**Surge protector for single-phase boards: product brief**

**Who and why**
- Electricians fitting 230 V, 50 Hz boards in homes and small shops.
- Lightning and switching surges destroy electronics. A worn protector must fail safely and be quick to renew.

**Product**
- A two-module, pluggable DIN rail surge protector for line, neutral and earth, wired across the supply.

**Fits**
- EN 60715 rail, 35 x 7.5 mm, 1 mm lips; 18 mm modules.
- DIN 43880 board: 46 mm high cover opening, cover 46 mm before the rail's front.
- Line top left, neutral top right, earth bottom right. Copper wire of 4 to 25 mm², or 4 x 1.5 mm comb pins about 17 mm before the rail.
- PZ2 or 1.2 mm flat drivers, set to 2.5 N·m.
- 25 A backup breaker; 6 kA fault current.

**Targets**
- Height up to 110 mm with release parts; front up to 70 mm before the rail; mass up to 250 g.
- Line to neutral: 340 V sustained, 15 kA surges repeatedly, 35 kA once (8/20 µs).
- Neutral to earth: 230 V sustained, 40 kA once, no standing current.
- Let-through up to 2 kV on each path.
- When worn out, it leaves the supply with 5 mm of air and shows from the front, unpowered, whether it still protects.
- Worn parts change by hand at 15 to 60 N, wires untouched. Wrong or upturned parts must not connect.
- 5 mm of air between poles; finger-safe (IP20) when wired and complete.
- Comes off the rail with at most 20 N on its release.
- Indoors, -30 to 70 °C; self-extinguishing plastics; EN 61643-11.

**Business**
- 200,000 a year; factory cost up to €7.
- We are a mid-sized electrical device maker with machining, presswork, plastics, winding, joining and plating. Regional suppliers offer castings, sintered parts, extrusions, rubber, ceramics and standard components.

# The design

**What the surges and the board ask**

No load current flows, so heating comes from pulses. An 8/20 pulse carries roughly I² x 14 µs: 17,000 A²s at 35 kA and 22,000 A²s at 40 kA. Copper warms by about 0.0051 x I²t / A², with A in mm². A 2.5 mm² conductor therefore gains 14 K at 35 kA. Small copper sections will do for surges, provided that every joint is sound.

For line to neutral I take a zinc oxide varistor rated at 385 V. The 340 V swell peaks at 481 V, below its 620 V threshold. A 34 mm square slab has about 1150 mm² of face after its corner radii, where a round disc in the same space has 908 mm². The square wins.

A second varistor to earth would leak all its life, and the brief forbids standing current. A gas discharge tube, 18 mm across and 8 mm long, stays open until it fires. It is rated at 255 V and 50 kA.

**One cartridge or two**

A single 36 mm cartridge would throw away a good tube with every worn varistor. I use two, each 17.8 x 45 x 51 mm: white for the varistor, blue for the tube. Their noses pass the 46 mm cover opening and end 60 mm before the rail. The base's shoulders stop at 44 mm, behind the cover.

The base is a U with a 1.5 mm centre wall, open at both sides. Two half-housings would split the rail foot and still need a wall between line and neutral. Here one moulding carries foot, wall and ribs, and one side cover, turned over, serves both sides. Four 2 mm brass tubular rivets close it, inside plastic tubes.

Line, neutral and earth each get the same copper strap, 7 x 1.2 mm. The white cartridge also needs neutral at its lower end, under the line terminal. A cranked link runs there from the neutral strap through the centre wall, and carries a fourth clip like the other three.

**Getting a hot varistor off the line**

An ageing varistor heats up, so heat must open the circuit. Tin-bismuth solder melts at 138 °C, well above the 70 °C board and well below the melting points of the nylon and PBT around it. Ordinary lead-free solder, at about 217 °C, would soften them first.

The solder joins a tab on the varistor's inner electrode to a copper plate on a spring-loaded lever. A sliding plate would also work, but it needs two guides that can bind. The lever needs one post. At the end of its swing the spring still gives about 1.4 N at 31 mm, some 43 N·mm. Friction on the 1.4 mm post radius takes under 1 N·mm; the braid's drag is still to be measured.

The trip spring has 0.4 mm wire, 3.6 mm outside diameter and 23 coils, so about 0.35 N/mm. Stretched from 15 to 30.5 mm it pulls about 5.4 N. The joint lies 23.5 mm from the pivot and the spring 30.2 mm, so the joint carries 5.4 x 30.2 / 23.5 = 6.9 N. Over 7 x 3.5 mm that averages 0.28 MPa.

A 21° swing opens 7.5 mm at the plate's nearest edge. The lever also carries a green flag at 42 mm radius, which moves about 15 mm and uncovers a fixed red field behind the window. A 2.5 mm² braid follows the plate.

**Plugging in**

Each blade is 1 mm tinned brass, held by a lyre clip of 0.8 mm phosphor bronze. I estimate 25 N on each jaw. Two blades, two jaws each and a friction of 0.2 to 0.4 give a pull of 20 to 40 N, with no separate catch. The slots in the base narrow to lead each blade into its clip. A coding peg 15 mm tall stands in each bay and holds a wrong or upturned cartridge 13 mm proud, with its blades about 5.5 mm short of the clips.

**Wires and rail**

A screw pressing straight on the strands would cut them. Instead the M5 screw bears on the strap and draws a cage forward, which squeezes the wire against the strap's serrated back. At 2.5 N·m the force is about 2.5 / (0.2 x 0.005) = 2500 N. The clear way is 8.2 x 8 mm. With the cost aim and 600,000 cages a year, I fold them from 1.5 mm steel strip with lapped, tapped ends rather than saw and drill brass blocks. The cage's torque, 2.5 N·m over 10.1 mm, puts about 250 N on the housing, which is why that is glass-filled nylon.

At the 250 g limit the device weighs 2.5 N. The foot must press on the rail harder than that or it will rattle in its 0.4 mm of play. A moulded spring arm would creep over the years at 70 °C, so I use a nylon latch with a steel coil of about 2.4 N/mm. It presses with about 8 N on the rail and needs about 14 N at full lift. The tab stands 7.2 mm above the body, where a screwdriver reaches its eye.

**Making it**

The plastic pieces are injection moulded, in flame-retardant grades. Most deep ribs and pockets have 0.5° of draft.
- The housing needs slides for its side rooms and wire mouths, and the shells need split cavities.
- Covers, carriers, lever, latch and red field come from two-plate moulds, so they have no undercuts.
- Carriers and lever are glass-filled PBT, which heat-stakes over blades and plate.
- Straps, link, blades, electrodes and the disconnect plate come from progressive dies, then are tinned. Clips and cages are formed on a multi-slide.
- Screws are cold headed and rolled. Springs are coiled.
- Varistor, gas tube, rivets and solder preforms are bought.

**Order of assembly**

Clips are welded to straps and link, then cages and screws go on. The neutral set slides into the housing from the right, then earth; line goes in from the left. Covers and rivets close it, and the latch and its spring slide up the foot.

For the white cartridge, electrodes are soldered to the varistor, which is seated in its carrier and potted in epoxy. The line blade, red field, lever with plate and braid, and neutral blade follow. Then the fusible joint is soldered, the spring hooked and the shell snapped on. The blue one takes the soldered tube, straps and blades as a set.

**Check against the brief**

- Rail, modules, cover: met; recess 35.4 mm, width 36 mm, nose 45 mm, foot 5 mm behind the lips' front.
- Height: met, 97.2 mm, or 99.9 mm with the latch lifted, of 110 mm. Front: met, 60 of 70 mm.
- Mass: met, 185 of 250 g.
- Wires: 25 mm² enters the 8.2 x 8 mm clear way, but its clamping isn't shown: bending at 2500 N must be worked out for the cage's jaw, 6.5 x 1.5 mm at its ends, and thicker or harder strip used if it yields. Comb pins: not shown; they enter freely, but the cage draws them about 3.5 mm forward to the strap. Unless a comb proves able to bend that far, tongue and cage must move back. Drivers: met for PZ2 and flat blades. A standard 1.2 x 6.5 mm blade fits the 1.3 mm slot but measures 6.6 mm across its corners, too much for a 6.5 mm opening, so the openings are 7 mm, which still holds back the 8 mm heads.
- Sustained voltage: met by ratings of 385 V and 255 V.
- Surges and let-through: to be tested. The bought parts are rated at 40 and 50 kA, but the clips' bronze necks may rise 100 K at 40 kA.
- No standing earth current: met, the tube is open.
- Opened gap: met for line to neutral, 7.5 mm against 5, if the spring overcomes the braid; missed for neutral to earth, where nothing disconnects a worn tube. Breaking the current is to be tested: only stretching puts out the arc, with no shutter. If it burns on, the lever needs one.
- Showing its state: met for line to neutral on the same condition, missed for neutral to earth, as the blue cartridge has no indicator. This and the missing gap call for a heat-released disconnector with a flag there; whether a worn tube gets hot enough to trip it has to be tested, and it adds cost. A tube that no longer fires would stay cold behind a green flag, so that case stays missed; the buyer must be asked whether measuring its firing voltage at inspections will do.
- Exchange by hand: missed with the board's cover on, as guides and blades span 53.8 mm and its opening only 46 mm; the cover must come off first, which can bare live parts. Guides and blades must draw in to the nose's 45 mm, and the clips with them, which costs room in the cartridges. The model below has neither this nor the blue cartridge's disconnector and flag yet, and both must come before its release. Exchange force: to be tested; 20 to 40 N expected. Wrong cartridges: met, about 5.5 mm short of contact.
- Air between poles: to be tested. Cages stand 6.4 mm apart across the wall; I estimate 5.5 mm at the closest place, to be worked out with the parts' play.
- Finger safety: to be tested with wires fitted. Screw openings are 7 mm with the heads 3.5 mm down. With one cartridge out, the clips stay live behind slots at most 2.8 mm wide: too narrow for the 12 mm test finger but not for a thin tool, so the 25 A breaker must be off while a bay is empty, and empty bays must be tested too.
- Rail release: met, about 14 N plus a little friction, of 20 N.
- Temperature: to be tested. The plate's 3 mm offset can add 1.4 MPa of peel to the solder's 0.28 MPa, so creep at 70 °C is the main doubt; if it creeps, the joint must grow.
- Self-extinguishing plastics: V0 grades chosen for the housing, covers, carriers, shells, lever, red field and latch; to be tested for the potting epoxy. Acetal is not such a grade, so the latch is of the shells' V0 nylon, and its slide and spring legs are to be tested.
- 6 kA fault behind the 25 A breaker, and EN 61643-11: to be tested, once the breaker's let-through is worked out on the clips' bronze tails.
- Cost: not costed; €7 must be checked before release. Repeated straps, clips, blades and covers, and the folded cages, serve it.

The window has no pane, so dust can enter. A tripped cartridge cannot be reset.

design.py (build123d, millimetres) builds the pieces and their assembly, and ends with product, the parts list, where each made piece names the folder of its shop programs. Its other words: bodies: what moves as one, the first standing still; joins: how the copies of a body hold; joints: a tree, each at 0 in the pose drawn; after: joints that move first; holds_by: the pair that keeps a setting, or hand, or load; stops: copies that meet at the end of a range; couples: gears, screws, belts and cables; springs: their two ends; order: each copy with the way it comes from, and how far; show: about six seconds of the product at work; stands: false if it is held, hung or bolted down; mounted: what a wall, door or bench holds; set: formed after fitting; comes_out: pulls right out; in_place: wound, tied or threaded where it sits; yearly: how many are made in a year; spec: the ratings, loads, sizes and flows of such a product; tools: tool points with their payload; harnesses: wires and cables with their ends, holds and runs, cut to length. Part 1 of 2:

FILE: design.py
"""Pluggable DIN rail surge protector, 1P+N: a varistor from L to N, a gas tube from N to earth."""
from math import cos, radians, tan

from build123d import *

# y = 0 is the front face of the rail's lips; the pieces' z = 0 is the middle of the rail.

DRAFT = 0.5
SLOPE = tan(radians(DRAFT))
SIDES = (-1, 1)

# Base
MODULE, HEIGHT, SHOULDER_R = 18, 90, 2.5
POLE_X, MID = MODULE / 2, HEIGHT / 2
SHOULDER_Y, FLOOR_Y, BACK_Y = -44, -9, 5
WALL, RIB, BAY_WALL, PAD = 1.5, 1.2, 1.1, 1.1
COVER_X, END_Z = MODULE - WALL, MID - WALL
BAY_Z, SLOT_W, SLOT_Z = 22.65, 2.8, 27.2
THROAT_W, THROAT_Y = 1.7, (-27.5, -23)  # each slot narrows to lead its blade into the clip
LAP_X = 13.3  # the covers' lips reach in to here: 6.3 of creepage from a cage to the outside
RIVETS = [(y, s * z) for y, z in ((-39.8, 30.05), (-5, 36.5)) for s in SIDES]
RIVET_D, RIVET_WALL, FLARE_D, FLARE_X = 2, 0.3, 3.2, 17.5
BOSS_D, PEG_D, PLAY = 5.8, 3.7, 0.1
CODE_D, CODE_H, CODE_X, CODE_Z = 3.4, 15, 5, 15  # pegs that keep a wrong or upturned cartridge off the clips

# Foot for the EN 60715 rail 35 x 7.5
RAIL_Z, LIP_SLOT, HOOK_Z, HOOK_X = 17.7, 1.3, 15.5, 7
GROOVE_X, GROOVE_Y, GROOVE_Z = 8.4, 3.4, (24, 41)
HEEL_Z = 17  # the latch's heel presses the rail's edge with the spring's 8 N
ROOF_Y, RAMP_Y = GROOVE_Y - 0.2, LIP_SLOT + 0.6
LATCH_LIFT, LATCH_SEAT, LATCH_SPRING_Y = 2.7, 20.5, 1.6
LATCH_SPRING = {"wire": 0.5, "outer": 3, "active_coils": 17, "free_length": 18, "fitted_length": 15}
# Latch tab
TAB_W, TAB_Z, TAB_CROWN, EYE_D, EYE_Z = 12, 52.2, 1, 4.2, 48.8

# Terminals: M5, for 4 to 25 mm2 or a comb pin
SCREW_Z, OPENING_D, LIP_D = 37, 7.6, 7
OPENING_DEPTH, COLLAR_DEPTH = 0.4, 3.3
TERMINALS = {"L": (-1, 1, 0), "N": (1, 1, 15), "PE": (1, -1, -15)}  # side, end, angle of the screw's slot
CROSS_L, CROSS_W, CROSS_DEPTH, DRIVER_W, DRIVER_DEPTH = 5, 1.2, 2.8, 1.3, 1.3  # for a PZ2 bit or a 1.2 blade
CONE_D, CONE_DEPTH, FLUTE_ROOT, FLUTE_TIP = 3, 3.4, 1, (2, 1.8)
QUARTER = [(CROSS_L / 2, -CROSS_W / 2), (CROSS_L / 2, CROSS_W / 2), (FLUTE_ROOT, CROSS_W / 2), FLUTE_TIP, FLUTE_TIP[::-1], (CROSS_W / 2, FLUTE_ROOT)]
RECESS = [(x * c - y * s, x * s + y * c) for c, s in ((1, 0), (0, 1), (-1, 0), (0, -1)) for x, y in QUARTER]
THREAD, PITCH, SHANK, NECK, HEAD_D, HEAD_H, HEAD_R = 5, 0.8, 14, 0.9, 8, 4, 0.3
TONGUE_Y, RISER_Z, FOOT_Y, FOOT_Z = -21.9, 31, -5.7, 19
STRAP_W, STRAP_T, STRAP_R = 7, 1.2, 1
TIP_Y, CONTACT_Y = TONGUE_Y - STRAP_T / 2, TONGUE_Y + STRAP_T / 2
CAGE_W, CAGE_L, CAGE_T, CAGE_R, CAGE_TRAVEL = 11.6, 9, 1.5, 0.8, 8
STRAP_LINE = [(FOOT_Y, FOOT_Z), (FOOT_Y, RISER_Z), (TONGUE_Y, RISER_Z), (TONGUE_Y, SCREW_Z + CAGE_L / 2 + 0.3)]
NUT_Y, NUT_T, JAW_Y = TIP_Y - 0.3, 2 * CAGE_T + 0.05, CONTACT_Y + CAGE_TRAVEL
CAGE_PAD_Y, STRAP_PAD_Y, HEAD_Y = (-33, -13), (-18, -13.5), TIP_Y - SHANK - HEAD_H / 2
SERRATION_L, SERRATION_W, SERRATION_PITCH = 4, 0.5, 2.5
MOUTH_W, MOUTH_Y, MOUTH_FLARE = 8.2, (CONTACT_Y - 0.3, JAW_Y), 0.5  # clear of the tongue's face: only metal clamps the wire
TORQUE = 2.5  # N m on a terminal screw: about 2500 N on the wire

# Cage: its middle line from the inner flap round to the outer one, and the apron's
LEG_X, JAW_MID, FLAP_Y = (CAGE_W - CAGE_T) / 2, JAW_Y + CAGE_T / 2, (NUT_Y - CAGE_T / 2, NUT_Y - NUT_T + CAGE_T / 2)
CAGE_LINE = [(3.5, FLAP_Y[0]), (-LEG_X, FLAP_Y[0]), (-LEG_X, JAW_MID), (LEG_X, JAW_MID), (LEG_X, FLAP_Y[1]), (-4.5, FLAP_Y[1])]
APRON_W, APRON_Z, NOTCH_Z, NOTCH_H = 6.4, (CAGE_L - CAGE_T) / 2, 2, 1.5
APRON_LINE = [(JAW_MID, 0), (JAW_MID, APRON_Z), (JAW_Y + CAGE_TRAVEL, APRON_Z)]

# Lyre clip: half its middle line, from the base over the flat jaw to the flared tip
BLADE_T = 1
CLIP_Z, CLIP_W, CLIP_T, CLIP_R = 24.1, 5.2, 0.8, 1.6
JAW_W, WELD_W = 2.8, 3.4  # the jaws lie wholly on the blade; the weld is on a tail, clear of the spring
CLIP_PRELOAD, JAW_TOE_IN = 2.8, 0.6  # degrees that bow and jaw close when free: 25 N on the blade, shared by both ends of the jaw
CLIP_Y, JAW_X = FOOT_Y - (STRAP_T + CLIP_T) / 2, (BLADE_T + CLIP_T) / 2
CLIP_HALF = [(8.1, CLIP_Y), (JAW_X, CLIP_Y - 5), (JAW_X, CLIP_Y - 9.5), (2.2, CLIP_Y - 12.2)]
BOW_HALF = [CLIP_HALF[0], tuple(a + 0.85 * (b - a) for a, b in zip(*CLIP_HALF[:2]))]  # the wide part
CLIP_LINE, BOW_LINE = ([(-x, y) for x, y in half[::-1]] + half for half in (CLIP_HALF, BOW_HALF))

# Neutral link: from behind the N strap across to the lower left clip
LINK_Y, LINK_Z, LINK_KNEE, LINK_RIB_Z = FOOT_Y + STRAP_T, CLIP_Z + CLIP_W - 0.4, 9, 13
LINK_LINE = [(FOOT_Y, -LINK_Z), (FOOT_Y, 0.5 - FOOT_Z), (LINK_Y, 3 - FOOT_Z), (LINK_Y, LINK_Z)]
LINK_EDGE = [(x + STRAP_W / 2, z) for x, z in ((-POLE_X, -LINK_Z), (-POLE_X, -LINK_KNEE - 1.5), (POLE_X, LINK_KNEE - 1.5), (POLE_X, LINK_Z))]
LINK_OUTLINE = LINK_EDGE + [(-x, -z) for x, z in LINK_EDGE]
FIN_X, FIN_Z, FIN_PLAY = -2, 8.5, 0.2  # the covers' fins hold the link between them, and so its clip behind the slot

# Cartridges: the DIN 43880 nose, 45 high
SHELL_X, SHELL_Z, FACE_Y, CROWN, BEVEL = 8.9, 22.5, -60, 0.8, 1
GUIDE_W, GUIDE_Z = 2.3, 26.9
WINDOW_W, WINDOW_H, WINDOW_Z = 8.2, 4.8, 2.2
ROOM_X, ROOM_Z, GUIDE_L = 7.9, 21.4, 18
REAR_Y, FRONT_Y, CARRIER_X, BARB_Z, BARB_W = -11, -52, 7.35, 9, 5
BLADE_Y, TAIL_Y, TAIL_Z, NOSE_Y, NOSE_Z = (-24, -12.7), -31.5, (13.5, 17.9), -11.5, 21.8
BLADE_OUTLINE = [(BLADE_Y[1], TAIL_Z[0]), (BLADE_Y[1], NOSE_Z), (NOSE_Y, NOSE_Z), (NOSE_Y, GUIDE_Z - 1), (NOSE_Y - 1, GUIDE_Z),
                 (BLADE_Y[0], GUIDE_Z), (BLADE_Y[0], TAIL_Z[1]), (TAIL_Y, TAIL_Z[1]), (TAIL_Y, TAIL_Z[0])]
PIN_D, STAKE, BLADE_PIN = 2, 0.7, (-19, 16.5)
DECK_X = -BLADE_T / 2
TUB_X = DECK_X - RIB

# Varistor and thermal disconnector
MOV_W, MOV_T, MOV_Y = 34, 3.6, -31.6
FOIL_W, FOIL_T, LEAD_W, LEAD_X = 30, 0.5, 7, 6.4
HOT_TAB = (-39.5, 8)
COLD_TAB = (TAIL_Y + LEAD_W / 2, 18.5)
INNER_X = TUB_X - FOIL_T / 2
OUTER_X, FOLD_X = INNER_X - MOV_T - FOIL_T, (BLADE_T + FOIL_T) / 2
INNER_LINE = [(INNER_X, -FOIL_W / 2), (INNER_X, HOT_TAB[1]), (LEAD_X, HOT_TAB[1])]
OUTER_LINE = [(OUTER_X, -FOIL_W / 2), (OUTER_X, COLD_TAB[1]), (FOLD_X, COLD_TAB[1]), (FOLD_X, TAIL_Z[0] + 0.5)]
RELIEF_W, RELIEF_Z = 1, HOT_TAB[1] - 1.5
FUNNEL, RESIN_X = (1.5, 0.65), -7.05
SOLDER_T, SOLDER_H, PLATE_T = 0.3, 3.5, 0.8
SOLDER_Z = HOT_TAB[1] - (FOIL_T + SOLDER_T) / 2
LEVER_X, PIVOT, PIVOT_D, TRIP = (-0.3, 1.3), (-16, WINDOW_Z), 3, 21  # the joint opens by 7.5
FLAG_R, FLAG_X, ARM_Z = 42, 4.7, (-3.8, -1.2)
PLATE_X, TOE_Z = LEVER_X[1] + PLATE_T / 2, SOLDER_Z - (SOLDER_T + PLATE_T) / 2
PLATE_LINE = [(PLATE_X, -5.5), (PLATE_X, TOE_Z), (LEAD_X, TOE_Z)]
LUG, LUG_L, LUG_W = (HOT_TAB[0], 1.8), 4, 2.2
BRAID_R = 1.1  # at its compacted ends
SPRING_X, SPRING_Y, SPRING_Z = 3.4, -46.2, (-17.7, 10)
FOOTING_D, FOOTING_SHIFT, FOOTING_X = 3.6, 0.7, SPRING_X - 0.4  # the thick roots of the spring's pins
TRIP_SPRING = {"wire": 0.4, "outer": 3.6, "active_coils": 23, "free_length": 15, "fitted_length": SPRING_Z[1] - SPRING_Z[0] + PIN_D + 0.8}

# Gas tube
TUBE_D, TUBE_L, TUBE_Y = 18, 8, TAIL_Y + LEAD_W / 2
TUBE_LINE = [((x + PLATE_T) / 2, z) for x, z in ((TUBE_L, -4), (TUBE_L, 10), (BLADE_T, TAIL_Z[0]), (BLADE_T, TAIL_Z[1]))]


def bar(u0, u1, v0, v1, mode=Mode.ADD):
    """A rectangle between its bounds."""
    with Locations(((u0 + u1) / 2, (v0 + v1) / 2)):
        Rectangle(abs(u1 - u0), abs(v1 - v0), mode=mode)


def ribbon(line, thickness, radius):
    """The edge view of a strip that is bent along its middle line."""
    with BuildSketch() as edge:
        with BuildLine():
            FilletPolyline(line, radius=radius + thickness / 2)
        trace(line_width=thickness)
    return edge.sketch


def drafted(sketch, start, *ends, plane=Plane.YZ, mode=Mode.ADD):
    """Extrudes a sketch from start to each end along the plane's normal, narrowing by the draft."""
    root = plane.offset(start)
    for end in ends:
        way = root.z_dir * (end - start)
        prisms = [Solid.extrude(root * face, way) for face in sketch.sketch_local.faces()]
        walls = [[f for f in p.faces() if abs(f.normal_at().dot(root.z_dir)) < 0.01] for p in prisms]
        add([p.draft(w, Plane(root.origin, z_dir=way), DRAFT) for p, w in zip(prisms, walls)], mode=mode)


def stud(sketch, root, top, staked):
    """A stud along x through a strip: as moulded, or with its end heat-staked to a head."""
    with BuildSketch(mode=Mode.PRIVATE) as head:
        add(sketch.sketch)
        offset(amount=STAKE)
    if staked:
        drafted(sketch, root, top)
        drafted(head, top, top + STAKE)
    else:
        drafted(sketch, root, top + STAKE * head.sketch.area / sketch.sketch.area)


def base_outline(inset=0.0, bay_wall=0.0):
    """The U of the base from the side, or of the room inside its walls."""
    with BuildSketch() as side:
        bar(SHOULDER_Y + inset, -inset, inset - MID, MID - inset)
        fillet(side.vertices().group_by(Axis.X)[0], SHOULDER_R - inset)
        if inset:
            fillet(side.vertices().group_by(Axis.X)[-1], WALL / 2)
        floor, low = FLOOR_Y + bay_wall, BAY_Z + bay_wall
        high = low + (floor - SHOULDER_Y) * SLOPE
        Polygon((floor, -low), (floor, low), (SHOULDER_Y, high), (SHOULDER_Y, -high), mode=Mode.SUBTRACT)
        fillet([v for v in side.vertices().group_by(Axis.X)[0] if abs(v.Y) < SLOT_Z], 0.8)
    return side


def base_rooms(centre_wall=WALL):
    """The two rooms beside the centre wall; the bay's walls end under the covers."""
    with BuildPart() as rooms:
        with BuildSketch(mode=Mode.PRIVATE) as rebate:
            bar(SHOULDER_Y + WALL, FLOOR_Y + WALL, -SLOT_Z, SLOT_Z)
        for s in SIDES:
            drafted(rebate, s * MODULE, s * COVER_X)
            drafted(base_outline(WALL, BAY_WALL), s * MODULE, s * centre_wall / 2)
    return rooms.part


def side_pads(root, way):
    """Ribs that locate cages, straps and screw heads sideways"""
    with BuildSketch() as cages:
        for s in SIDES:
            bar(*CAGE_PAD_Y, s * SCREW_Z - PAD / 2, s * SCREW_Z + PAD / 2)
    with BuildSketch() as straps, Locations([(y, s * RISER_Z) for y in STRAP_PAD_Y for s in SIDES]):
        Rectangle(PAD, 2)
    with BuildSketch() as heads, Locations([(HEAD_Y, s * SCREW_Z) for s in SIDES]):
        Rectangle(PAD, 2)
    middle = POLE_X if root > 0 else -POLE_X
    for pads, width in ((cages, CAGE_W), (straps, STRAP_W), (heads, HEAD_D)):
        drafted(pads, root, middle - way * (width / 2 + 0.2))


def latch_grooves():
    """The room for the latch's wings, under the lips of the upper foot"""
    with BuildPart() as grooves:
        with BuildSketch(mode=Mode.PRIVATE) as section:
            for s in SIDES:
                bar(s * 5, s * (GROOVE_X + 0.2), -0.2, GROOVE_Y + 0.2)
        drafted(section, MID, GROOVE_Z[0], plane=Plane.XY)
    return grooves.part


def hook_slots():
    """The room for the rail's lower lip, before the two hooks"""
    with BuildPart() as slots:
        with BuildSketch(mode=Mode.PRIVATE) as section:
            bar(-0.1, LIP_SLOT + 0.1, -RAIL_Z - 0.12, 2 - HOOK_Z)
        for s in SIDES:
            drafted(section, s * MODULE, s * HOOK_X)
    return slots.part


def screw_collars():
    """Keep the live screw heads out of a test finger's reach"""
    with BuildPart() as collars:
        for side, end, _ in TERMINALS.values():
            with BuildSketch(mode=Mode.PRIVATE) as section:
                bar(SHOULDER_Y + 1, SHOULDER_Y + COLLAR_DEPTH, end * SCREW_Z - LIP_D / 2 - RIB, end * SCREW_Z + LIP_D / 2 + RIB)
            drafted(section, 0, side * (POLE_X + LIP_D / 2 + RIB))
    return collars.part


def make_housing():
    with BuildPart() as housing:
        with BuildSketch(Plane.YZ):
            add(base_outline().sketch)
            for s in SIDES:
                Polygon(*[(0, s * RAIL_Z), (BACK_Y, s * (RAIL_Z + 0.05)), (BACK_Y, s * MID), (0, s * MID)][::s])
        extrude(amount=MODULE, both=True)

        # Rail hooks, cored feet, latch channel and spring post
        with BuildSketch(Plane.YZ.offset(HOOK_X), Plane.YZ.offset(-MODULE)):
            Polygon((LIP_SLOT - 0.2, -RAIL_Z - 1), (BACK_Y, -RAIL_Z - 1), (BACK_Y, -HOOK_Z - 1.5), (LIP_SLOT + 1.2, -HOOK_Z), (LIP_SLOT - 0.2, -HOOK_Z))
        extrude(amount=MODULE - HOOK_X)
        with BuildSketch(mode=Mode.PRIVATE) as back:
            bar(-TAB_W / 2 - 0.25, TAB_W / 2 + 0.25, HOOK_Z, MID + 1)
            bar(-GROOVE_X - 0.1, GROOVE_X + 0.1, HOOK_Z, GROOVE_Z[0] + 0.05)
            bar(-GROOVE_X - 1, GROOVE_X + 1, GROOVE_Z[1] - 0.05, MID + 1)
            for s in SIDES:
                bar(s * (GROOVE_X + 1 + RIB), s * COVER_X, RAIL_Z + WALL, END_Z)
                bar(s * WALL / 2, s * COVER_X, -RAIL_Z - 2, -END_Z)
        drafted(back, -BACK_Y, 0, plane=Plane.XZ, mode=Mode.SUBTRACT)
        with BuildSketch(Plane.XZ):
            bar(-1.4, 1.4, LATCH_SEAT + LATCH_SPRING["fitted_length"], GROOVE_Z[1] - 3)
        extrude(amount=0.25 - ROOF_Y)
        for room in (hook_slots(), latch_grooves(), base_rooms()):
            add(room, mode=Mode.SUBTRACT)

        # The way through the centre wall for the link and its lower clip
        with BuildSketch(Plane.YZ):
            half = STRAP_T / 2 + 0.5
            bar(FOOT_Y - half, LINK_Y + half, -CLIP_Z, LINK_KNEE)
            bar(CLIP_HALF[-1][1] - 0.8, LINK_Y + half, -CLIP_Z - CLIP_W - 0.5, 0.5 - FOOT_Z)
        add(extrude(amount=WALL, both=True, mode=Mode.PRIVATE) & base_rooms(0), mode=Mode.SUBTRACT)

        # Ribs and rivet tubes
        front, rear, end_wall, seat = SHOULDER_Y + 1, -1, END_Z + 0.5, STRAP_T / 2 + PLAY
        cage_low, cage_high = (SCREW_Z + s * (CAGE_L / 2 + PLAY) for s in SIDES)
        box_y, box_z = RIVETS[0][0] + BOSS_D / 2, SLOT_Z + 0.3
        under_head, neck, stop, (rivet_y, rivet_z) = TIP_Y - SHANK + PLAY, THREAD / 2 + 0.2, JAW_Y + CAGE_T, RIVETS[-1]
        with BuildSketch(mode=Mode.PRIVATE) as ribs:
            with Locations(RIVETS[:2]):
                Circle(BOSS_D / 2)
            for y, z in RIVETS:
                bar(*((front, y) if y < TONGUE_Y else (y - BOSS_D / 2, rear)), z - BOSS_D / 2, z + BOSS_D / 2)
            for y0, y1, z0, z1 in (
                (RIVETS[0][0], TONGUE_Y - seat, box_z, cage_low),  # a box takes the cage's torque
                (under_head, under_head + WALL, cage_low - 1, SCREW_Z - neck),  # a shoulder under the head takes the driver's push
                (TIP_Y - 0.5, TONGUE_Y + 2, box_z, RISER_Z - seat),  # backs the strap's knee
            ):
                for s in SIDES:
                    bar(y0, y1, s * z0, s * z1)
            for s in SIDES:
                bar(box_y, TONGUE_Y - seat - RIB, s * (box_z + RIB), s * (cage_low - WALL), Mode.SUBTRACT)
        drafted(ribs, 0, -COVER_X, COVER_X)
        with BuildSketch(mode=Mode.PRIVATE) as low_ribs:  # these end short of the covers' lips
            for y0, y1, z0, z1 in (
                (under_head, TONGUE_Y - seat, cage_high, end_wall),  # opposite the box
                (under_head, under_head + WALL, SCREW_Z + neck, end_wall),  # under and beside the head
                (HEAD_Y, under_head, SCREW_Z + HEAD_D / 2 + PLAY, end_wall),
                (stop, stop + WALL, RISER_Z + seat, SCREW_Z + NOTCH_Z),  # cage stop, and its stay
                (stop + 1, rivet_y, rivet_z - WALL / 2, rivet_z + WALL / 2),
                (FOOT_Y + seat, rear, LINK_Z + 0.3, LINK_Z + 0.3 + RIB),  # behind the strap's foot
                (FLOOR_Y + 0.8, CLIP_Y - CLIP_T / 2 - 0.2, FOOT_Z, FOOT_Z + RIB),  # before the clip's tail
                (FLOOR_Y + 0.8, LINK_Y - seat - 0.2, LINK_RIB_Z, LINK_RIB_Z + RIB),  # before and behind the link
                (LINK_Y + seat + 0.2, rear, LINK_RIB_Z, LINK_RIB_Z + RIB),
            ):
                for s in SIDES:
                    bar(y0, y1, s * z0, s * z1)
            bar(FOOT_Y + seat, rear, -CLIP_Z - 1, -CLIP_Z - 1 - RIB)  # behind the lower clips
        drafted(low_ribs, 0, 0.2 - LAP_X, LAP_X - 0.2)
        add(screw_collars())
        with BuildSketch(mode=Mode.PRIVATE) as bores:
            with Locations(RIVETS):
                Circle(PEG_D / 2 + PLAY)
        for s in SIDES:
            drafted(bores, s * COVER_X, s * WALL / 2, mode=Mode.SUBTRACT)
            side_pads(s * WALL / 2, s)
        with Locations(Plane.YZ), Locations(RIVETS):
            Hole(RIVET_D / 2 + 0.3, depth=WALL)

        # Guide slots, screw openings, wire mouths and coding pegs
        with BuildSketch(mode=Mode.PRIVATE) as slots:
            with GridLocations(MODULE, 0, 2, 1):
                Rectangle(SLOT_W, 2 * SLOT_Z)
        drafted(slots, -SHOULDER_Y, -THROAT_Y[0], plane=Plane.XZ, mode=Mode.SUBTRACT)
        with BuildSketch(), GridLocations(MODULE, 0, 2, 1):  # throats
            edge = [(SLOT_W / 2 - (THROAT_Y[0] - SHOULDER_Y) * SLOPE, THROAT_Y[0]), (THROAT_W / 2, THROAT_Y[1]), (THROAT_W / 2 - 0.12, NOSE_Y + 0.6)]
            Polygon(edge + [(-x, y) for x, y in edge[::-1]])
        extrude(amount=CLIP_Z + 1, both=True, mode=Mode.SUBTRACT)
        for side, end, _ in TERMINALS.values():
            with Locations(Plane.XZ * Pos(side * POLE_X, end * SCREW_Z, -SHOULDER_Y)):
                Cone(OPENING_D / 2 - 0.1, OPENING_D / 2, OPENING_DEPTH, align=(Align.CENTER, Align.CENTER, Align.MAX), mode=Mode.SUBTRACT)
                Hole(LIP_D / 2, depth=COLLAR_DEPTH)
            for z, flare in ((MID, MOUTH_FLARE), (END_Z - 0.2, 0)):  # wire mouth
                with BuildSketch(Plane.XY.offset(end * z)), Locations((side * POLE_X, sum(MOUTH_Y) / 2)):
                    Rectangle(MOUTH_W + 2 * flare, MOUTH_Y[1] - MOUTH_Y[0] + 2 * flare)
            loft(mode=Mode.SUBTRACT)
        with BuildSketch(mode=Mode.PRIVATE) as pegs:
            with Locations([(s * POLE_X + CODE_X, -s * CODE_Z) for s in SIDES]):
                Circle(CODE_D / 2)
        drafted(pegs, -FLOOR_Y, CODE_H - FLOOR_Y, plane=Plane.XZ)
    return housing.part


def make_side_cover():
    """Lies flush inside the housing's rim; it laps the bay's walls, and its lips the end walls"""
    with BuildPart() as cover:
        with BuildSketch(Plane.YZ.offset(COVER_X)):
            add(base_outline(WALL + 0.2).sketch)
        extrude(amount=WALL)
        with BuildSketch(mode=Mode.PRIVATE) as lips:
            for s in SIDES:
                bar(SHOULDER_Y + 2 * WALL, -2 * WALL, s * (SCREW_Z + CAGE_L / 2 + 0.2), s * (END_Z - 0.2))
        drafted(lips, COVER_X, LAP_X)
        with BuildSketch(mode=Mode.PRIVATE) as fin:
            bar(LINK_Y - RIB / 2, LINK_Y + RIB / 2, -FIN_Z, FIN_Z)
        drafted(fin, COVER_X, FIN_X)
        with BuildSketch(Plane.XZ), Locations((FIN_PLAY, 0)):  # the fin's edge follows the link's
            Polygon(*LINK_EDGE, (-POLE_X, LINK_Z))
        extrude(amount=-FLOOR_Y, mode=Mode.SUBTRACT)
        side_pads(COVER_X, -1)
        with BuildSketch(Plane.YZ.offset(COVER_X)):
            with Locations(RIVETS):
                Circle(PEG_D / 2)
        extrude(amount=-2.8)
        with Locations(Plane.YZ.offset(MODULE)), Locations(RIVETS):
            CounterBoreHole(RIVET_D / 2 + 0.05, FLARE_D / 2 + 0.2, MODULE - FLARE_X)
    return cover.part


def make_rivet():
    """DIN 7340 tubular rivet: one head comes ready, the other is flared"""
    with BuildPart() as rivet:
        Cylinder(RIVET_D / 2, 2 * FLARE_X)
        with Locations([(0, 0, s * (FLARE_X + RIVET_WALL / 2)) for s in SIDES]):
            Cylinder(FLARE_D / 2, RIVET_WALL)
        Hole(RIVET_D / 2 - RIVET_WALL)
    return rivet.part


def make_terminal_screw():
    """M5, with a slot over a cross recess and its four flutes."""
    with BuildPart() as screw:
        with BuildSketch(Plane.XZ) as half:
            Polygon((0, -SHANK), (THREAD / 2, -SHANK), (THREAD / 2, 0), (HEAD_D / 2, 0), (HEAD_D / 2, HEAD_H), (CONE_D / 2, HEAD_H), (0, HEAD_H - CONE_DEPTH))
            fillet(half.vertices().group_by(Axis.X)[-1].sort_by(Axis.Y)[-1], HEAD_R)
        revolve(axis=Axis.Z)
        with BuildSketch(Plane.XY.offset(HEAD_H)):  # as deep as ISO 4757 size 2, but with straight walls
            Polygon(RECESS)
        extrude(amount=-CROSS_DEPTH, mode=Mode.SUBTRACT)
        with Locations((0, 0, HEAD_H)):
            Box(2 * HEAD_D, DRIVER_W, 2 * DRIVER_DEPTH, mode=Mode.SUBTRACT)
    return screw.part


def make_clamp_cage():
    """Folded strip, tapped through its lapped ends; the apron shuts the mouth behind the rising jaw"""
    with BuildPart() as cage:
        with BuildSketch():
            add(ribbon(CAGE_LINE, CAGE_T, CAGE_R))
        extrude(amount=CAGE_L / 2, both=True)
        with BuildSketch(Plane.YZ):
            bar(JAW_Y - NOTCH_H, JAW_Y + CAGE_T, NOTCH_Z, CAGE_L / 2)
        extrude(amount=CAGE_W / 2, both=True, mode=Mode.SUBTRACT)
        with BuildSketch(Plane.YZ):
            add(ribbon(APRON_LINE, CAGE_T, CAGE_R))
        extrude(amount=APRON_W / 2, both=True)
        with Locations(Plane.XZ.offset(NUT_T - NUT_Y)):
            Hole(THREAD / 2, depth=NUT_T)
    return cage.part


def make_terminal_strap():
    """Its tongue is serrated where the cage presses the wire on it"""
    with BuildPart() as strap:
        with BuildSketch(Plane.YZ):
            add(ribbon(STRAP_LINE, STRAP_T, STRAP_R))
        extrude(amount=STRAP_W / 2, both=True)
        with BuildSketch(Plane.XZ.offset(-TIP_Y - STRAP_T)), Locations((0, SCREW_Z)), GridLocations(0, SERRATION_PITCH, 1, 3):
            Rectangle(SERRATION_L, SERRATION_W)
        extrude(amount=0.2, mode=Mode.SUBTRACT)
    return strap.part


def make_socket_clip():
    with BuildPart() as clip:
        for line, width in ((CLIP_LINE, JAW_W), (BOW_LINE, CLIP_W)):
            with BuildSketch(Plane.XY.offset(CLIP_Z)):
                add(ribbon(line, CLIP_T, CLIP_R))
            extrude(amount=width, dir=(0, 0, 1))
        with BuildSketch(Plane.XZ.offset(-CLIP_Y)):
            bar(-WELD_W / 2, WELD_W / 2, FOOT_Z, CLIP_Z)
        extrude(amount=CLIP_T / 2, both=True)
    return clip.part


def make_neutral_link():
    with BuildPart() as link:
        with BuildSketch(Plane.YZ):
            add(ribbon(LINK_LINE, STRAP_T, STRAP_R))
        extrude(amount=MODULE, both=True)
        with BuildSketch(Plane.XZ):
            Polygon(LINK_OUTLINE)
        extrude(amount=-FLOOR_Y, mode=Mode.INTERSECT)
    return link.part


def make_rail_latch():
    half, wing, front = TAB_W / 2, GROOVE_X - 0.2, 0.2
    shoulder, catch = GROOVE_Z[0] - LATCH_LIFT, GROOVE_Z[1]
    with BuildPart() as latch:
        with BuildSketch(Plane.XZ.offset(-BACK_Y)):
            with BuildLine():
                crown = ThreePointArc((half, TAB_Z - TAB_CROWN), (0, TAB_Z), (-half, TAB_Z - TAB_CROWN))
                Polyline(crown @ 1, (-half, shoulder), (half, shoulder), crown @ 0)
            make_face()
            with Locations((0, EYE_Z)):
                Circle(EYE_D / 2, mode=Mode.SUBTRACT)
        extrude(amount=BACK_Y - front)
        with BuildSketch(Plane.YZ):  # ramped nose
            Polygon((LIP_SLOT, HOOK_Z), (RAMP_Y, HOOK_Z), (BACK_Y, RAIL_Z), (BACK_Y, shoulder), (front, shoulder), (front, HEEL_Z), (LIP_SLOT, HEEL_Z))
        extrude(amount=wing, both=True)
        with BuildSketch(Plane.XZ.offset(-front)):  # wings that end in barbed spring legs
            Polygon((half, shoulder), (wing, shoulder), (wing, catch), (wing + 0.9, catch), (wing + 0.9, catch + 0.5), (wing - 0.2, catch + 2.5), (half + 1, catch + 2.5), (half + 1, catch - 12), (half, catch - 12))
            mirror(about=Plane.YZ)
        extrude(amount=front - ROOF_Y)
        with BuildSketch(Plane.XZ):  # spring channel and coring
            bar(-1.7, 1.7, LATCH_SEAT, MID)
            bar(-half, half, END_Z, TAB_Z)
            for s in SIDES:
                bar(s * (1.7 + RIB), s * (half - RIB), shoulder - RIB, END_Z - RIB)
                bar(s * (1.7 + RIB), s * (wing - RIB), HEEL_Z + RIB, shoulder - RIB)
        extrude(amount=-ROOF_Y, mode=Mode.SUBTRACT)
    return latch.part


def coil(spring):
    with BuildPart() as tube:
        with BuildSketch():
            Circle(spring["outer"] / 2)
            Circle(spring["outer"] / 2 - spring["wire"], mode=Mode.SUBTRACT)
        extrude(amount=spring["fitted_length"])
    return tube.part


def make_latch_spring():
    return coil(LATCH_SPRING)


def make_trip_spring():
    """An extension spring with a full loop at each end"""
    wire, outer, length = (TRIP_SPRING[k] for k in ("wire", "outer", "fitted_length"))
    with BuildPart() as spring:
        with BuildSketch(Plane.XY.offset(outer - 1)):
            Circle(outer / 2)
            Circle(outer / 2 - wire, mode=Mode.SUBTRACT)
        extrude(amount=length - 2 * (outer - 1))
        with BuildSketch(Plane.XZ), Locations((0, outer / 2), (0, length - outer / 2)):
            Circle(outer / 2)
            Circle(outer / 2 - wire, mode=Mode.SUBTRACT)
        extrude(amount=wire / 2, both=True)
    return spring.part


def shell_room():
    """The inside of a shell and its two blade slots, open to the rear"""
    with BuildPart() as room:
        with BuildSketch(mode=Mode.PRIVATE) as mouth:
            Rectangle(2 * ROOM_X, 2 * ROOM_Z)
        drafted(mouth, -FLOOR_Y, -FACE_Y, plane=Plane.XZ)
        fillet(room.edges().group_by(Axis.Y)[1], 0.4)
        with BuildSketch(Plane.YZ), Locations((1.4, 0)):
            add(shell_outline().sketch)
        extrude(amount=SHELL_X, both=True, mode=Mode.INTERSECT)
        with BuildSketch(mode=Mode.PRIVATE) as slots:
            Rectangle(BLADE_T + 0.35, 2 * SHELL_Z + 2)
        drafted(slots, -FLOOR_Y, 0.05 - BLADE_Y[0], plane=Plane.XZ)
    return room.part


def shell_outline():
    with BuildSketch() as side:
        with BuildLine():
            face = ThreePointArc((FACE_Y + CROWN, SHELL_Z), (FACE_Y, 0), (FACE_Y + CROWN, -SHELL_Z))
            Polyline(face @ 1, (FLOOR_Y, -SHELL_Z), (FLOOR_Y, SHELL_Z), face @ 0)
        make_face()
        fillet(side.vertices().group_by(Axis.X)[0], 1.6)
    return side


def make_blue_shell():
    nose = SHOULDER_Y + GUIDE_L
    with BuildPart() as shell:
        drafted(shell_outline(), 0, -SHELL_X, SHELL_X)
        chamfer([e for e in shell.edges() if abs(e.center().X) > SHELL_X - 0.01 and e.center().Y < FLOOR_Y - 1], BEVEL)
        with BuildSketch(mode=Mode.PRIVATE) as body:  # square behind the bevelled nose
            bar(SHOULDER_Y - 1, FLOOR_Y, -SHELL_Z, SHELL_Z)
        drafted(body, 0, -SHELL_X, SHELL_X)
        with BuildSketch():
            bar(-GUIDE_W / 2, GUIDE_W / 2, SHOULDER_Y + 0.2, nose - 2.5)
            Polygon((-GUIDE_W / 2, nose - 2.5), (GUIDE_W / 2, nose - 2.5), (0.35, nose), (-0.35, nose))  # lead-in
        extrude(amount=GUIDE_Z, both=True)
        add(shell_room(), mode=Mode.SUBTRACT)
        with BuildSketch(Plane.YZ):  # windows for the carrier's barbs
            with Locations([(REAR_Y - WALL / 2, s * BARB_Z) for s in SIDES]):
                Rectangle(WALL + 0.6, BARB_W + 0.5)
        extrude(amount=SHELL_X, both=True, mode=Mode.SUBTRACT)
        with BuildSketch(mode=Mode.PRIVATE) as grips:  # finger grooves
            with Locations((FACE_Y + 7, 0)), GridLocations(2, 2 * SHELL_Z + 0.6, 4, 2):
                Circle(0.7)
        for s in SIDES:
            drafted(grips, s * SHELL_X, 0, mode=Mode.SUBTRACT)
    return shell.part


def make_white_shell():
    with BuildPart() as shell:
        add(make_blue_shell())
        with BuildSketch(Plane.XZ.offset(-FACE_Y)), Locations((0, WINDOW_Z)):
            Rectangle(WINDOW_W, WINDOW_H)
        with BuildSketch(Plane.XZ.offset(-FACE_Y - WALL)), Locations((0, WINDOW_Z)):
            Rectangle(WINDOW_W - 0.2, WINDOW_H - 0.7)
        loft(mode=Mode.SUBTRACT)
    return shell.part


def carrier_outline(rim=0.0, rear=0.0):
    high = ROOM_Z - 0.12 - rim
    low = high - (REAR_Y - FRONT_Y) * SLOPE
    with BuildSketch() as side:
        Polygon((REAR_Y - rear, -high), (REAR_Y - rear, high), (FRONT_Y + rim, low), (FRONT_Y + rim, -low))
        fillet(side.vertices().group_by(Axis.X)[0], 1.5 * RIB - rim)
    return side


def carrier_tray(deck, code_z):
    """A rim round a wall whose face is at deck, with barbs, blade notches and a coding notch"""
    edge = ROOM_X - 0.12
    with BuildPart() as tray:
        drafted(carrier_outline(), DECK_X, -edge, edge)
        drafted(carrier_outline(RIB, WALL), edge, deck, mode=Mode.SUBTRACT)
        drafted(carrier_outline(RIB, WALL), -edge, deck - RIB, mode=Mode.SUBTRACT)
        with BuildSketch():  # the sides follow the shell's draft
            narrow = edge - (REAR_Y - FRONT_Y) * SLOPE
            Polygon((edge, REAR_Y), (-edge, REAR_Y), (-narrow, FRONT_Y), (narrow, FRONT_Y))
        extrude(amount=SHELL_Z, both=True, mode=Mode.INTERSECT)
        with BuildSketch(*[Plane.XY.offset(s * BARB_Z) for s in SIDES]):
            Polygon((edge - 0.5, REAR_Y - 0.1), (edge - 0.5, REAR_Y - 1.45), (edge, REAR_Y - 1.45), (edge + 0.6, REAR_Y - 0.5), (edge + 0.6, REAR_Y - 0.1))
            mirror(about=Plane.YZ)
        extrude(amount=BARB_W / 2, both=True)
        with BuildSketch(mode=Mode.PRIVATE) as notches:
            bar(BLADE_Y[0] - 0.15, REAR_Y - WALL, -SHELL_Z, SHELL_Z)
        drafted(notches, edge, DECK_X, mode=Mode.SUBTRACT)
        with BuildSketch(mode=Mode.PRIVATE) as code:
            bar(REAR_Y - 2, FLOOR_Y, code_z - CODE_D / 2 - 0.5, code_z + CODE_D / 2 + 0.5)
        drafted(code, edge, CODE_X - CODE_D / 2 - 0.5, mode=Mode.SUBTRACT)
    return tray.part


def blade_pins(diameter):
    with BuildSketch() as pins:
        with Locations([(BLADE_PIN[0], s * BLADE_PIN[1]) for s in SIDES]):
            Circle(diameter / 2)
    return pins


def make_varistor_carrier(staked=True):
    """The varistor's tub on one side of the wall, the disconnector on the other"""
    stop = Vector(PIVOT) + (Vector(LUG[0] - 2.5, PLATE_LINE[0][1] - FOOTING_D / 2) - Vector(PIVOT)).rotate(Axis.Z, TRIP)
    arm_z = PIVOT[1] - (PIVOT[1] - ARM_Z[0]) / cos(radians(TRIP)) - (PIVOT[0] - FRONT_Y) * tan(radians(TRIP))
    with BuildPart() as carrier:
        add(carrier_tray(DECK_X, CODE_Z))
        stud(blade_pins(PIN_D), DECK_X, BLADE_T / 2, staked)
        with BuildSketch(mode=Mode.PRIVATE) as posts:
            with Locations(PIVOT):
                Circle(PIVOT_D / 2 - 0.13)
            with Locations((SPRING_Y, SPRING_Z[0])):
                Circle(PIN_D / 2)
        drafted(posts, DECK_X, CARRIER_X)
        for at, top in (((SPRING_Y, SPRING_Z[0] - FOOTING_SHIFT), FOOTING_X), (stop, LEVER_X[1])):  # the pin's root, the lever's stop
            with BuildSketch(mode=Mode.PRIVATE) as boss, Locations(at):
                Circle(FOOTING_D / 2)
            drafted(boss, DECK_X, top)
        with BuildSketch(mode=Mode.PRIVATE) as notches:  # for the lever's arm and the red field's key
            bar(FRONT_Y - 1, FRONT_Y + 2, arm_z - 1, ARM_Z[1] + 0.8)
            bar(FRONT_Y - 1, FRONT_Y + 2, WINDOW_Z - 0.7, WINDOW_Z + 0.7)
        drafted(notches, ROOM_X, DECK_X, mode=Mode.SUBTRACT)
        for y, z in (HOT_TAB, COLD_TAB):  # funnels that close on the electrodes' tabs and hold the resin back
            with BuildSketch(Plane.XZ.offset(-y)), Locations((0, z)):
                Polygon((TUB_X, -FUNNEL[0] / 2), (DECK_X, -FUNNEL[1] / 2), (DECK_X, FUNNEL[1] / 2), (TUB_X, FUNNEL[0] / 2))
            extrude(amount=LEAD_W / 2 + 0.15, both=True, mode=Mode.SUBTRACT)
    return carrier.part


def make_tube_carrier(staked=True):
    """A tray with a cradle for the gas tube"""
    deck = -TUBE_L / 2 - PLATE_T - 0.1
    with BuildPart() as carrier:
        add(carrier_tray(deck, -CODE_Z))
        drafted(blade_pins(PIN_D + 1.2), deck, DECK_X)
        stud(blade_pins(PIN_D), DECK_X, BLADE_T / 2, staked)
        with BuildSketch(mode=Mode.PRIVATE) as cradle, Locations((TUBE_Y, 0)):
            Circle(TUBE_D / 2 + 0.2 + RIB)
            Circle(TUBE_D / 2 + 0.2, mode=Mode.SUBTRACT)
            Rectangle(2 * TUBE_D, 12, mode=Mode.INTERSECT)
        drafted(cradle, deck, 1)
    return carrier.part


def make_plug_blade():
    with BuildPart() as blade:
        with BuildSketch(Plane.YZ) as flat:
            Polygon(BLADE_OUTLINE)
            fillet(flat.vertices(), BLADE_T / 2)
            with Locations(BLADE_PIN):
                Circle(PIN_D / 2 + 0.05, mode=Mode.SUBTRACT)
        extrude(amount=BLADE_T / 2, both=True)
    return blade.part


def make_varistor():
    with BuildPart() as varistor:
        with BuildSketch(Plane.YZ.offset(TUB_X - FOIL_T)), Locations((MOV_Y, 0)):
            RectangleRounded(MOV_W, MOV_W, 3)
        extrude(amount=-MOV_T)
    return varistor.part


def electrode(line, tab):
    """A plate on the varistor's face, with a tab bent up through the carrier's wall"""
    with BuildPart() as foil:
        with BuildSketch(Plane.YZ.offset(line[0][0])):
            with Locations((MOV_Y, 0)):
                Rectangle(FOIL_W, FOIL_W)
            if tab[1] < FOIL_W / 2:
                bar(tab[0] - LEAD_W / 2 - RELIEF_W, tab[0] + LEAD_W / 2 + RELIEF_W, RELIEF_Z, FOIL_W, Mode.SUBTRACT)
        extrude(amount=FOIL_T / 2, both=True)
        with BuildSketch(Plane.XZ.offset(-tab[0])):
            add(ribbon(line, FOIL_T, FOIL_T))
        extrude(amount=LEAD_W / 2, both=True)
    return foil.part


def make_inner_electrode():
    return electrode(INNER_LINE, HOT_TAB)


def make_outer_electrode():
    """Its tab is folded down on the line blade's tail after potting, and soldered there"""
    return electrode(OUTER_LINE, COLD_TAB)


def make_potting():
    """Fills the tub to just under its rim"""
    with BuildPart() as resin:
        drafted(carrier_outline(RIB, WALL), 0.12 - ROOM_X, TUB_X)
        split(bisect_by=Plane.YZ.offset(RESIN_X))
        for inside in (make_varistor(), make_inner_electrode(), make_outer_electrode()):
            add(inside, mode=Mode.SUBTRACT)
    return resin.part.solids().sort_by(SortBy.VOLUME)[-1]


def make_fusible_joint():
    with BuildPart() as solder, Locations((LEAD_X - SOLDER_H / 2, HOT_TAB[0], SOLDER_Z)):
        Box(SOLDER_H, LEAD_W, SOLDER_T)
    return solder.part


def make_disconnect_plate():
    with BuildPart() as plate:
        with BuildSketch(Plane.XZ.offset(-HOT_TAB[0])):
            add(ribbon(PLATE_LINE, PLATE_T, PLATE_T))
        extrude(amount=LEAD_W / 2, both=True)
        with BuildSketch(Plane.YZ), Locations(LUG):
            SlotOverall(LUG_L + 0.1, LUG_W + 0.1, rotation=90)
        extrude(amount=LEAD_X, mode=Mode.SUBTRACT)
    return plate.part


def make_flag_lever(staked=True):
    """Carries the disconnect plate on a staked lug, and the green flag behind the window."""
    low, high = LEVER_X
    top, tip = WINDOW_Z + 3.2, PIVOT[0] - FLAG_R
    with BuildPart() as lever:
        with BuildSketch(Plane.YZ.offset(low)):  # arm
            Polygon((PIVOT[0], top), (SPRING_Y - 2, top), (SPRING_Y - 2, ARM_Z[1]), (tip, ARM_Z[1]), (tip, ARM_Z[0]), (SPRING_Y + 3, ARM_Z[0]),
                    (LUG[0] - 4, PLATE_LINE[0][1]), (LUG[0] + 4, PLATE_LINE[0][1]), (PIVOT[0], WINDOW_Z - 3.2))
            with Locations((SPRING_Y, SPRING_Z[1] + FOOTING_SHIFT - 4)):
                SlotCenterToCenter(8, 4, rotation=90)
            with Locations(PIVOT):
                Circle(3.2)
                Circle(FLAG_R - 0.5, mode=Mode.INTERSECT)
        extrude(amount=high - low)
        with BuildSketch(mode=Mode.PRIVATE) as flag:
            with Locations(PIVOT):
                Circle(FLAG_R)
                Circle(FLAG_R - 1.1, mode=Mode.SUBTRACT)
            bar(tip - 1, FRONT_Y, sum(ARM_Z) / 2, top, Mode.INTERSECT)
        drafted(flag, low, -FLAG_X, CARRIER_X - 0.3)
        with BuildSketch(mode=Mode.PRIVATE) as posts:  # hub and spring pin
            with Locations(PIVOT):
                Circle(PIVOT_D / 2 + RIB)
            with Locations((SPRING_Y, SPRING_Z[1])):
                Circle(PIN_D / 2)
        drafted(posts, high, CARRIER_X - 0.2)
        with BuildSketch(mode=Mode.PRIVATE) as root, Locations((SPRING_Y, SPRING_Z[1] + FOOTING_SHIFT)):
            Circle(FOOTING_D / 2)
        drafted(root, high, FOOTING_X)
        with Locations(Plane.YZ), Locations(PIVOT):
            Hole(PIVOT_D / 2)
        with BuildSketch(mode=Mode.PRIVATE) as lug, Locations(LUG):
            SlotOverall(LUG_L, LUG_W, rotation=90)
        stud(lug, high, high + PLATE_T, staked)
    return lever.part


def make_red_field():
    """Stands behind the flag, keyed astride the carrier's front wall"""
    face = PIVOT[0] - FLAG_R + 1.85
    with BuildPart() as field:
        with BuildSketch(mode=Mode.PRIVATE) as plate:
            bar(face, face + 1.1, WINDOW_Z - 2.8, WINDOW_Z + 2.8)
        with BuildSketch(mode=Mode.PRIVATE) as keyed:
            add(plate.sketch)
            bar(face + 0.5, FRONT_Y + 2, WINDOW_Z - 0.6, WINDOW_Z + 0.6)
            for y in (FRONT_Y - 1.05, FRONT_Y + RIB + 0.12):
                bar(y, y + 1, WINDOW_Z - 1.8, WINDOW_Z + 1.8)
        drafted(plate, DECK_X, -FLAG_X)
        drafted(keyed, DECK_X, CARRIER_X)
    return field.part


def make_gas_tube():
    with BuildPart() as tube, Locations(Plane.YZ), Locations((TUBE_Y, 0)):
        Cylinder(TUBE_D / 2, TUBE_L - 2)
        Cylinder(TUBE_D / 2 - 0.5, TUBE_L)
    return tube.part


def make_tube_strap():
    with BuildPart() as strap:
        with BuildSketch(Plane.XZ.offset(-TUBE_Y)):
            add(ribbon(TUBE_LINE, PLATE_T, PLATE_T))
        extrude(amount=LEAD_W / 2, both=True)
    return strap.part


def pole(side, end=1):
    """The place of the left or right pole, upright or turned over for its lower end."""
    return Location((side * POLE_X, 0, MID), (0, 0 if end > 0 else 180, 0))

if __name__ == "__main__":
    cover, rivet, screw, cage = make_side_cover(), make_rivet(), make_terminal_screw(), make_clamp_cage()
    strap, clip, blade, tube_strap = make_terminal_strap(), make_socket_clip(), make_plug_blade(), make_tube_strap()
    base, white, blue = pole(0), pole(-1), pole(1)
    assembly = Compound(children=[
        base * make_housing(),  # Housing-1
        *[pole(0, s) * cover for s in SIDES],  # Side cover
        *[Location((0, y, MID + z), (0, 90, 0)) * rivet for y, z in RIVETS],  # Rivet
        *[pole(s, e) * Location((0, TIP_Y - SHANK, SCREW_Z), (90, 0, 90 + a)) * screw for s, e, a in TERMINALS.values()],  # Terminal screw
        *[pole(s, e) * Pos(0, 0, SCREW_Z) * cage for s, e, _ in TERMINALS.values()],  # Clamp cage
        *[pole(s, e) * strap for s, e, _ in TERMINALS.values()],  # Terminal strap
        *[pole(s, e) * clip for s, e, _ in TERMINALS.values()],  # Socket clip
        pole(-1, -1) * clip,  # Socket clip-4
        base * make_neutral_link(),  # Neutral link-1
        base * make_rail_latch(),  # Rail latch-1
        base * Pos(0, LATCH_SPRING_Y, LATCH_SEAT) * make_latch_spring(),  # Latch spring-1
        white * make_white_shell(),  # White shell-1
        white * make_varistor_carrier(),  # Varistor carrier-1
        white * make_varistor(),  # Varistor-1
        white * make_inner_electrode(),  # Inner electrode-1
        white * make_outer_electrode(),  # Outer electrode-1
        white * make_potting(),  # Potting-1
        white * make_fusible_joint(),  # Fusible joint-1
        white * make_disconnect_plate(),  # Disconnect plate-1
        white * make_flag_lever(),  # Flag lever-1
        white * Location((SPRING_X, SPRING_Y, (sum(SPRING_Z) - TRIP_SPRING["fitted_length"]) / 2), (0, 0, 90)) * make_trip_spring(),  # Trip spring-1
        white * make_red_field(),  # Red field-1
        *[pole(s, e) * blade for s in SIDES for e in (1, -1)],  # Plug blade
        blue * make_blue_shell(),  # Blue shell-1
        blue * make_tube_carrier(),  # Tube carrier-1
        blue * make_gas_tube(),  # Gas tube-1
        *[pole(1, e) * tube_strap for e in (1, -1)],  # Tube strap
    ])

LEFT, RIGHT, FRONT, REAR = [-1, 0, 0], [1, 0, 0], [0, -1, 0], [0, 1, 0]
NUMBERED = [(n, name, side, end) for n, (name, (side, end, _)) in enumerate(TERMINALS.items(), 1)]


def in_white(x, y, z):
    return [x - POLE_X, y, MID + z]


def put(way, travel, *copies):
    return {"put": list(copies), "from": way, "travel": travel}


def terminal_steps(n, name, end):
    link = [put(REAR, 10, "Neutral link-1"), put(FRONT, 20, "Socket clip-4")] if name == "N" else []
    return {"group": name, "steps": [{"put": [f"Terminal strap-{n}"]}, *link, put([0, 0, -end], 15, f"Socket clip-{n}"),
                                     put([0, 0, end], 15, f"Clamp cage-{n}"), put(FRONT, 15, f"Terminal screw-{n}")]}


def made(name, material, finish, **more):
    return {name: {"folder": name.lower().replace(" ", "_"), "material": material, "finish": finish, **more}}


product = {
    "name": "DIN rail AC surge protector 1P+N",
    "yearly": 200000,
    "pieces": {
        **made("Housing", "PA6-GF30 V0", "#d2d4d0 plastic"),
        **made("Side cover", "PA6-GF30 V0", "#d2d4d0 plastic"),
        "Rivet": {"bought": "tubular rivet DIN 7340 A 2 x 0.3 x 36", "material": "brass C260", "finish": "brass", "grams": 0.5, "set": True},
        **made("Terminal screw", "bolt steel 23MnB4", "zinc steel",
               threads=[{"male": True, "d": THREAD, "pitch": PITCH, "from": [0, 0, -SHANK], "to": [0, 0, -NECK]}]),
        **made("Clamp cage", "steel DC01", "zinc steel",
               threads=[{"male": False, "d": THREAD, "pitch": PITCH, "from": [0, NUT_Y - NUT_T, 0], "to": [0, NUT_Y, 0]}]),
        **made("Terminal strap", "copper ETP", "tin"),
        **made("Socket clip", "phosphor bronze", "tin", flexible=True),
        **made("Neutral link", "copper ETP", "tin"),
        **made("Rail latch", "PA6 V0", "#e9eae2 plastic"),
        **made("Latch spring", "spring steel", "steel"),
        **made("White shell", "PA6 V0", "#e0e1e3 plastic"),
        **made("Varistor carrier", "PBT-GF30 V0", "#e0e1e3 plastic", set=True),
        "Varistor": {"bought": "zinc oxide varistor disc 34 x 34, silvered faces, 385 V AC, 620 V at 1 mA, 40 kA, 1.4 W", "material": "ceramic ZnO varistor", "finish": "dark grey ceramic", "grams": 23},
        **made("Inner electrode", "copper ETP", "tin"),
        **made("Outer electrode", "copper ETP", "tin", set=True),
        **made("Potting", "cast epoxy", "#efe9dc plastic"),
        "Fusible joint": {"bought": "solder preform Sn42Bi58, 138 C, 7 x 3.5 x 0.3", "material": "tin-bismuth solder", "finish": "tin", "grams": 0.06},
        **made("Disconnect plate", "copper ETP", "tin"),
        **made("Flag lever", "PBT-GF30 V0", "#1fa34f plastic", set=True),
        **made("Trip spring", "spring steel", "steel"),
        **made("Red field", "PA6 V0", "#d81e1e plastic"),
        **made("Plug blade", "brass C260", "tin"),
        **made("Blue shell", "PA6 V0", "#0a48a2 plastic"),
        **made("Tube carrier", "PBT-GF30 V0", "#0a48a2 plastic", set=True),
        "Gas tube": {"bought": "gas discharge tube 18 x 8, tinned copper electrodes, 255 V AC, 50 kA, 7 kA 10/350", "finish": "white ceramic", "grams": 8},
        **made("Tube strap", "copper ETP", "tin"),
    },
    "bodies": {
        "base": ["Housing-1"],
        "latch": ["Rail latch-1"],
        **{f"screw {name}": [f"Terminal screw-{n}"] for n, name, *_ in NUMBERED},
        **{f"cage {name}": [f"Clamp cage-{n}"] for n, name, *_ in NUMBERED},
        "white": ["White shell-1", "Varistor carrier-1", "Varistor-1", "Inner electrode-1", "Outer electrode-1", "Potting-1",
                  "Fusible joint-1", "Trip spring-1", "Red field-1", "Plug blade-1", "Plug blade-2"],
        "flag": ["Flag lever-1", "Disconnect plate-1"],
        "blue": ["Blue shell-1", "Tube carrier-1", "Gas tube-1", "Tube strap-1", "Tube strap-2", "Plug blade-3", "Plug blade-4"],
    },
    "joins": [
        *[[f"Rivet-{n}", f"Side cover-{c}", "stake"] for n in (1, 2, 3, 4) for c in (1, 2)],
        # Resistance welds
        *[[f"Socket clip-{n}", f"Terminal strap-{n}", "weld"] for n in (1, 2, 3)],
        ["Neutral link-1", "Terminal strap-2", "weld"],
        ["Socket clip-4", "Neutral link-1", "weld"],
        # Soft solder
        ["Inner electrode-1", "Varistor-1", "solder"],
        ["Outer electrode-1", "Varistor-1", "solder"],
        ["Outer electrode-1", "Plug blade-1", "solder"],
        ["Fusible joint-1", "Inner electrode-1", "solder"],  # and to the disconnect plate, until it melts
        *[[f"Tube strap-{n}", other, "solder"] for n in (1, 2) for other in ("Gas tube-1", f"Plug blade-{n + 2}")],
        # No glue is added: the poured resin bonds as it cures
        ["Potting-1", "Varistor carrier-1", "glue"],
        ["Potting-1", "Varistor-1", "glue"],
        # Heat stakes
        ["Flag lever-1", "Disconnect plate-1", "stake"],
        *[["Varistor carrier-1", f"Plug blade-{n}", "stake"] for n in (1, 2)],
        *[["Tube carrier-1", f"Plug blade-{n}", "stake"] for n in (3, 4)],
        # Barbs
        ["Varistor carrier-1", "White shell-1", "snap"],
        ["Tube carrier-1", "Blue shell-1", "snap"],
        ["Rail latch-1", "Housing-1", "snap"],  # only captive: it still slides
    ],
    "joints": [
        {"name": "latch", "type": "slide", "on": "base", "moves": "latch", "at": [0, LATCH_SPRING_Y, MID + GROOVE_Z[0]], "axis": [0, 0, 1], "range": [0, LATCH_LIFT]},
        *[{"name": f"screw {name}", "type": "hinge", "on": "base", "moves": f"screw {name}", "at": [side * POLE_X, TIP_Y - SHANK - 1, MID + end * SCREW_Z],
           "axis": REAR, "range": [0, 360 * CAGE_TRAVEL / PITCH]} for _, name, side, end in NUMBERED],
        *[{"name": f"cage {name}", "type": "slide", "on": "base", "moves": f"cage {name}", "at": [side * POLE_X, NUT_Y - NUT_T / 2, MID + end * SCREW_Z],
           "axis": FRONT, "range": [0, CAGE_TRAVEL]} for _, name, side, end in NUMBERED],
        *[{"name": f"pull {body}", "type": "slide", "on": "base", "moves": body, "at": [side * POLE_X, SHOULDER_Y, MID], "axis": FRONT,
           "range": [0, FLOOR_Y - SHOULDER_Y], "comes_out": True, "holds_by": grip}
          for body, side, grip in (("white", -1, ["Socket clip-1", "Plug blade-1"]), ("blue", 1, ["Socket clip-2", "Plug blade-3"]))],
        {"name": "trip", "type": "hinge", "on": "white", "moves": "flag", "at": in_white(SPRING_X, *PIVOT), "axis": RIGHT, "range": [0, TRIP], "holds_by": "load"},
    ],
    "couples": [{"follows": f"cage {name}", "drive": f"screw {name}", "ratio": PITCH / 360, "between": [f"Clamp cage-{n}", f"Terminal screw-{n}"]} for n, name, *_ in NUMBERED],
    "stops": [
        *[{"joint": "latch", "at": at, "between": ["Rail latch-1", "Housing-1"]} for at in (0, LATCH_LIFT)],
        *[{"joint": f"cage {name}", "at": at, "between": [f"Clamp cage-{n}", other]}
          for n, name, *_ in NUMBERED for at, other in ((0, "Housing-1"), (CAGE_TRAVEL, f"Terminal strap-{n}"))],
        {"joint": "trip", "at": 0, "between": ["Disconnect plate-1", "Fusible joint-1"]},
        {"joint": "trip", "at": TRIP, "between": ["Flag lever-1", "Varistor carrier-1"]},
    ],
    "springs": [
        {"copy": "Latch spring-1", "from": ["latch", [0, LATCH_SPRING_Y, MID + LATCH_SEAT]],
         "to": ["base", [0, LATCH_SPRING_Y, MID + LATCH_SEAT + LATCH_SPRING["fitted_length"]]]},
        {"copy": "Trip spring-1", "from": ["white", in_white(SPRING_X, SPRING_Y, SPRING_Z[0] - PIN_D / 2)],
         "to": ["flag", in_white(SPRING_X, SPRING_Y, SPRING_Z[1] + PIN_D / 2)]},
    ],
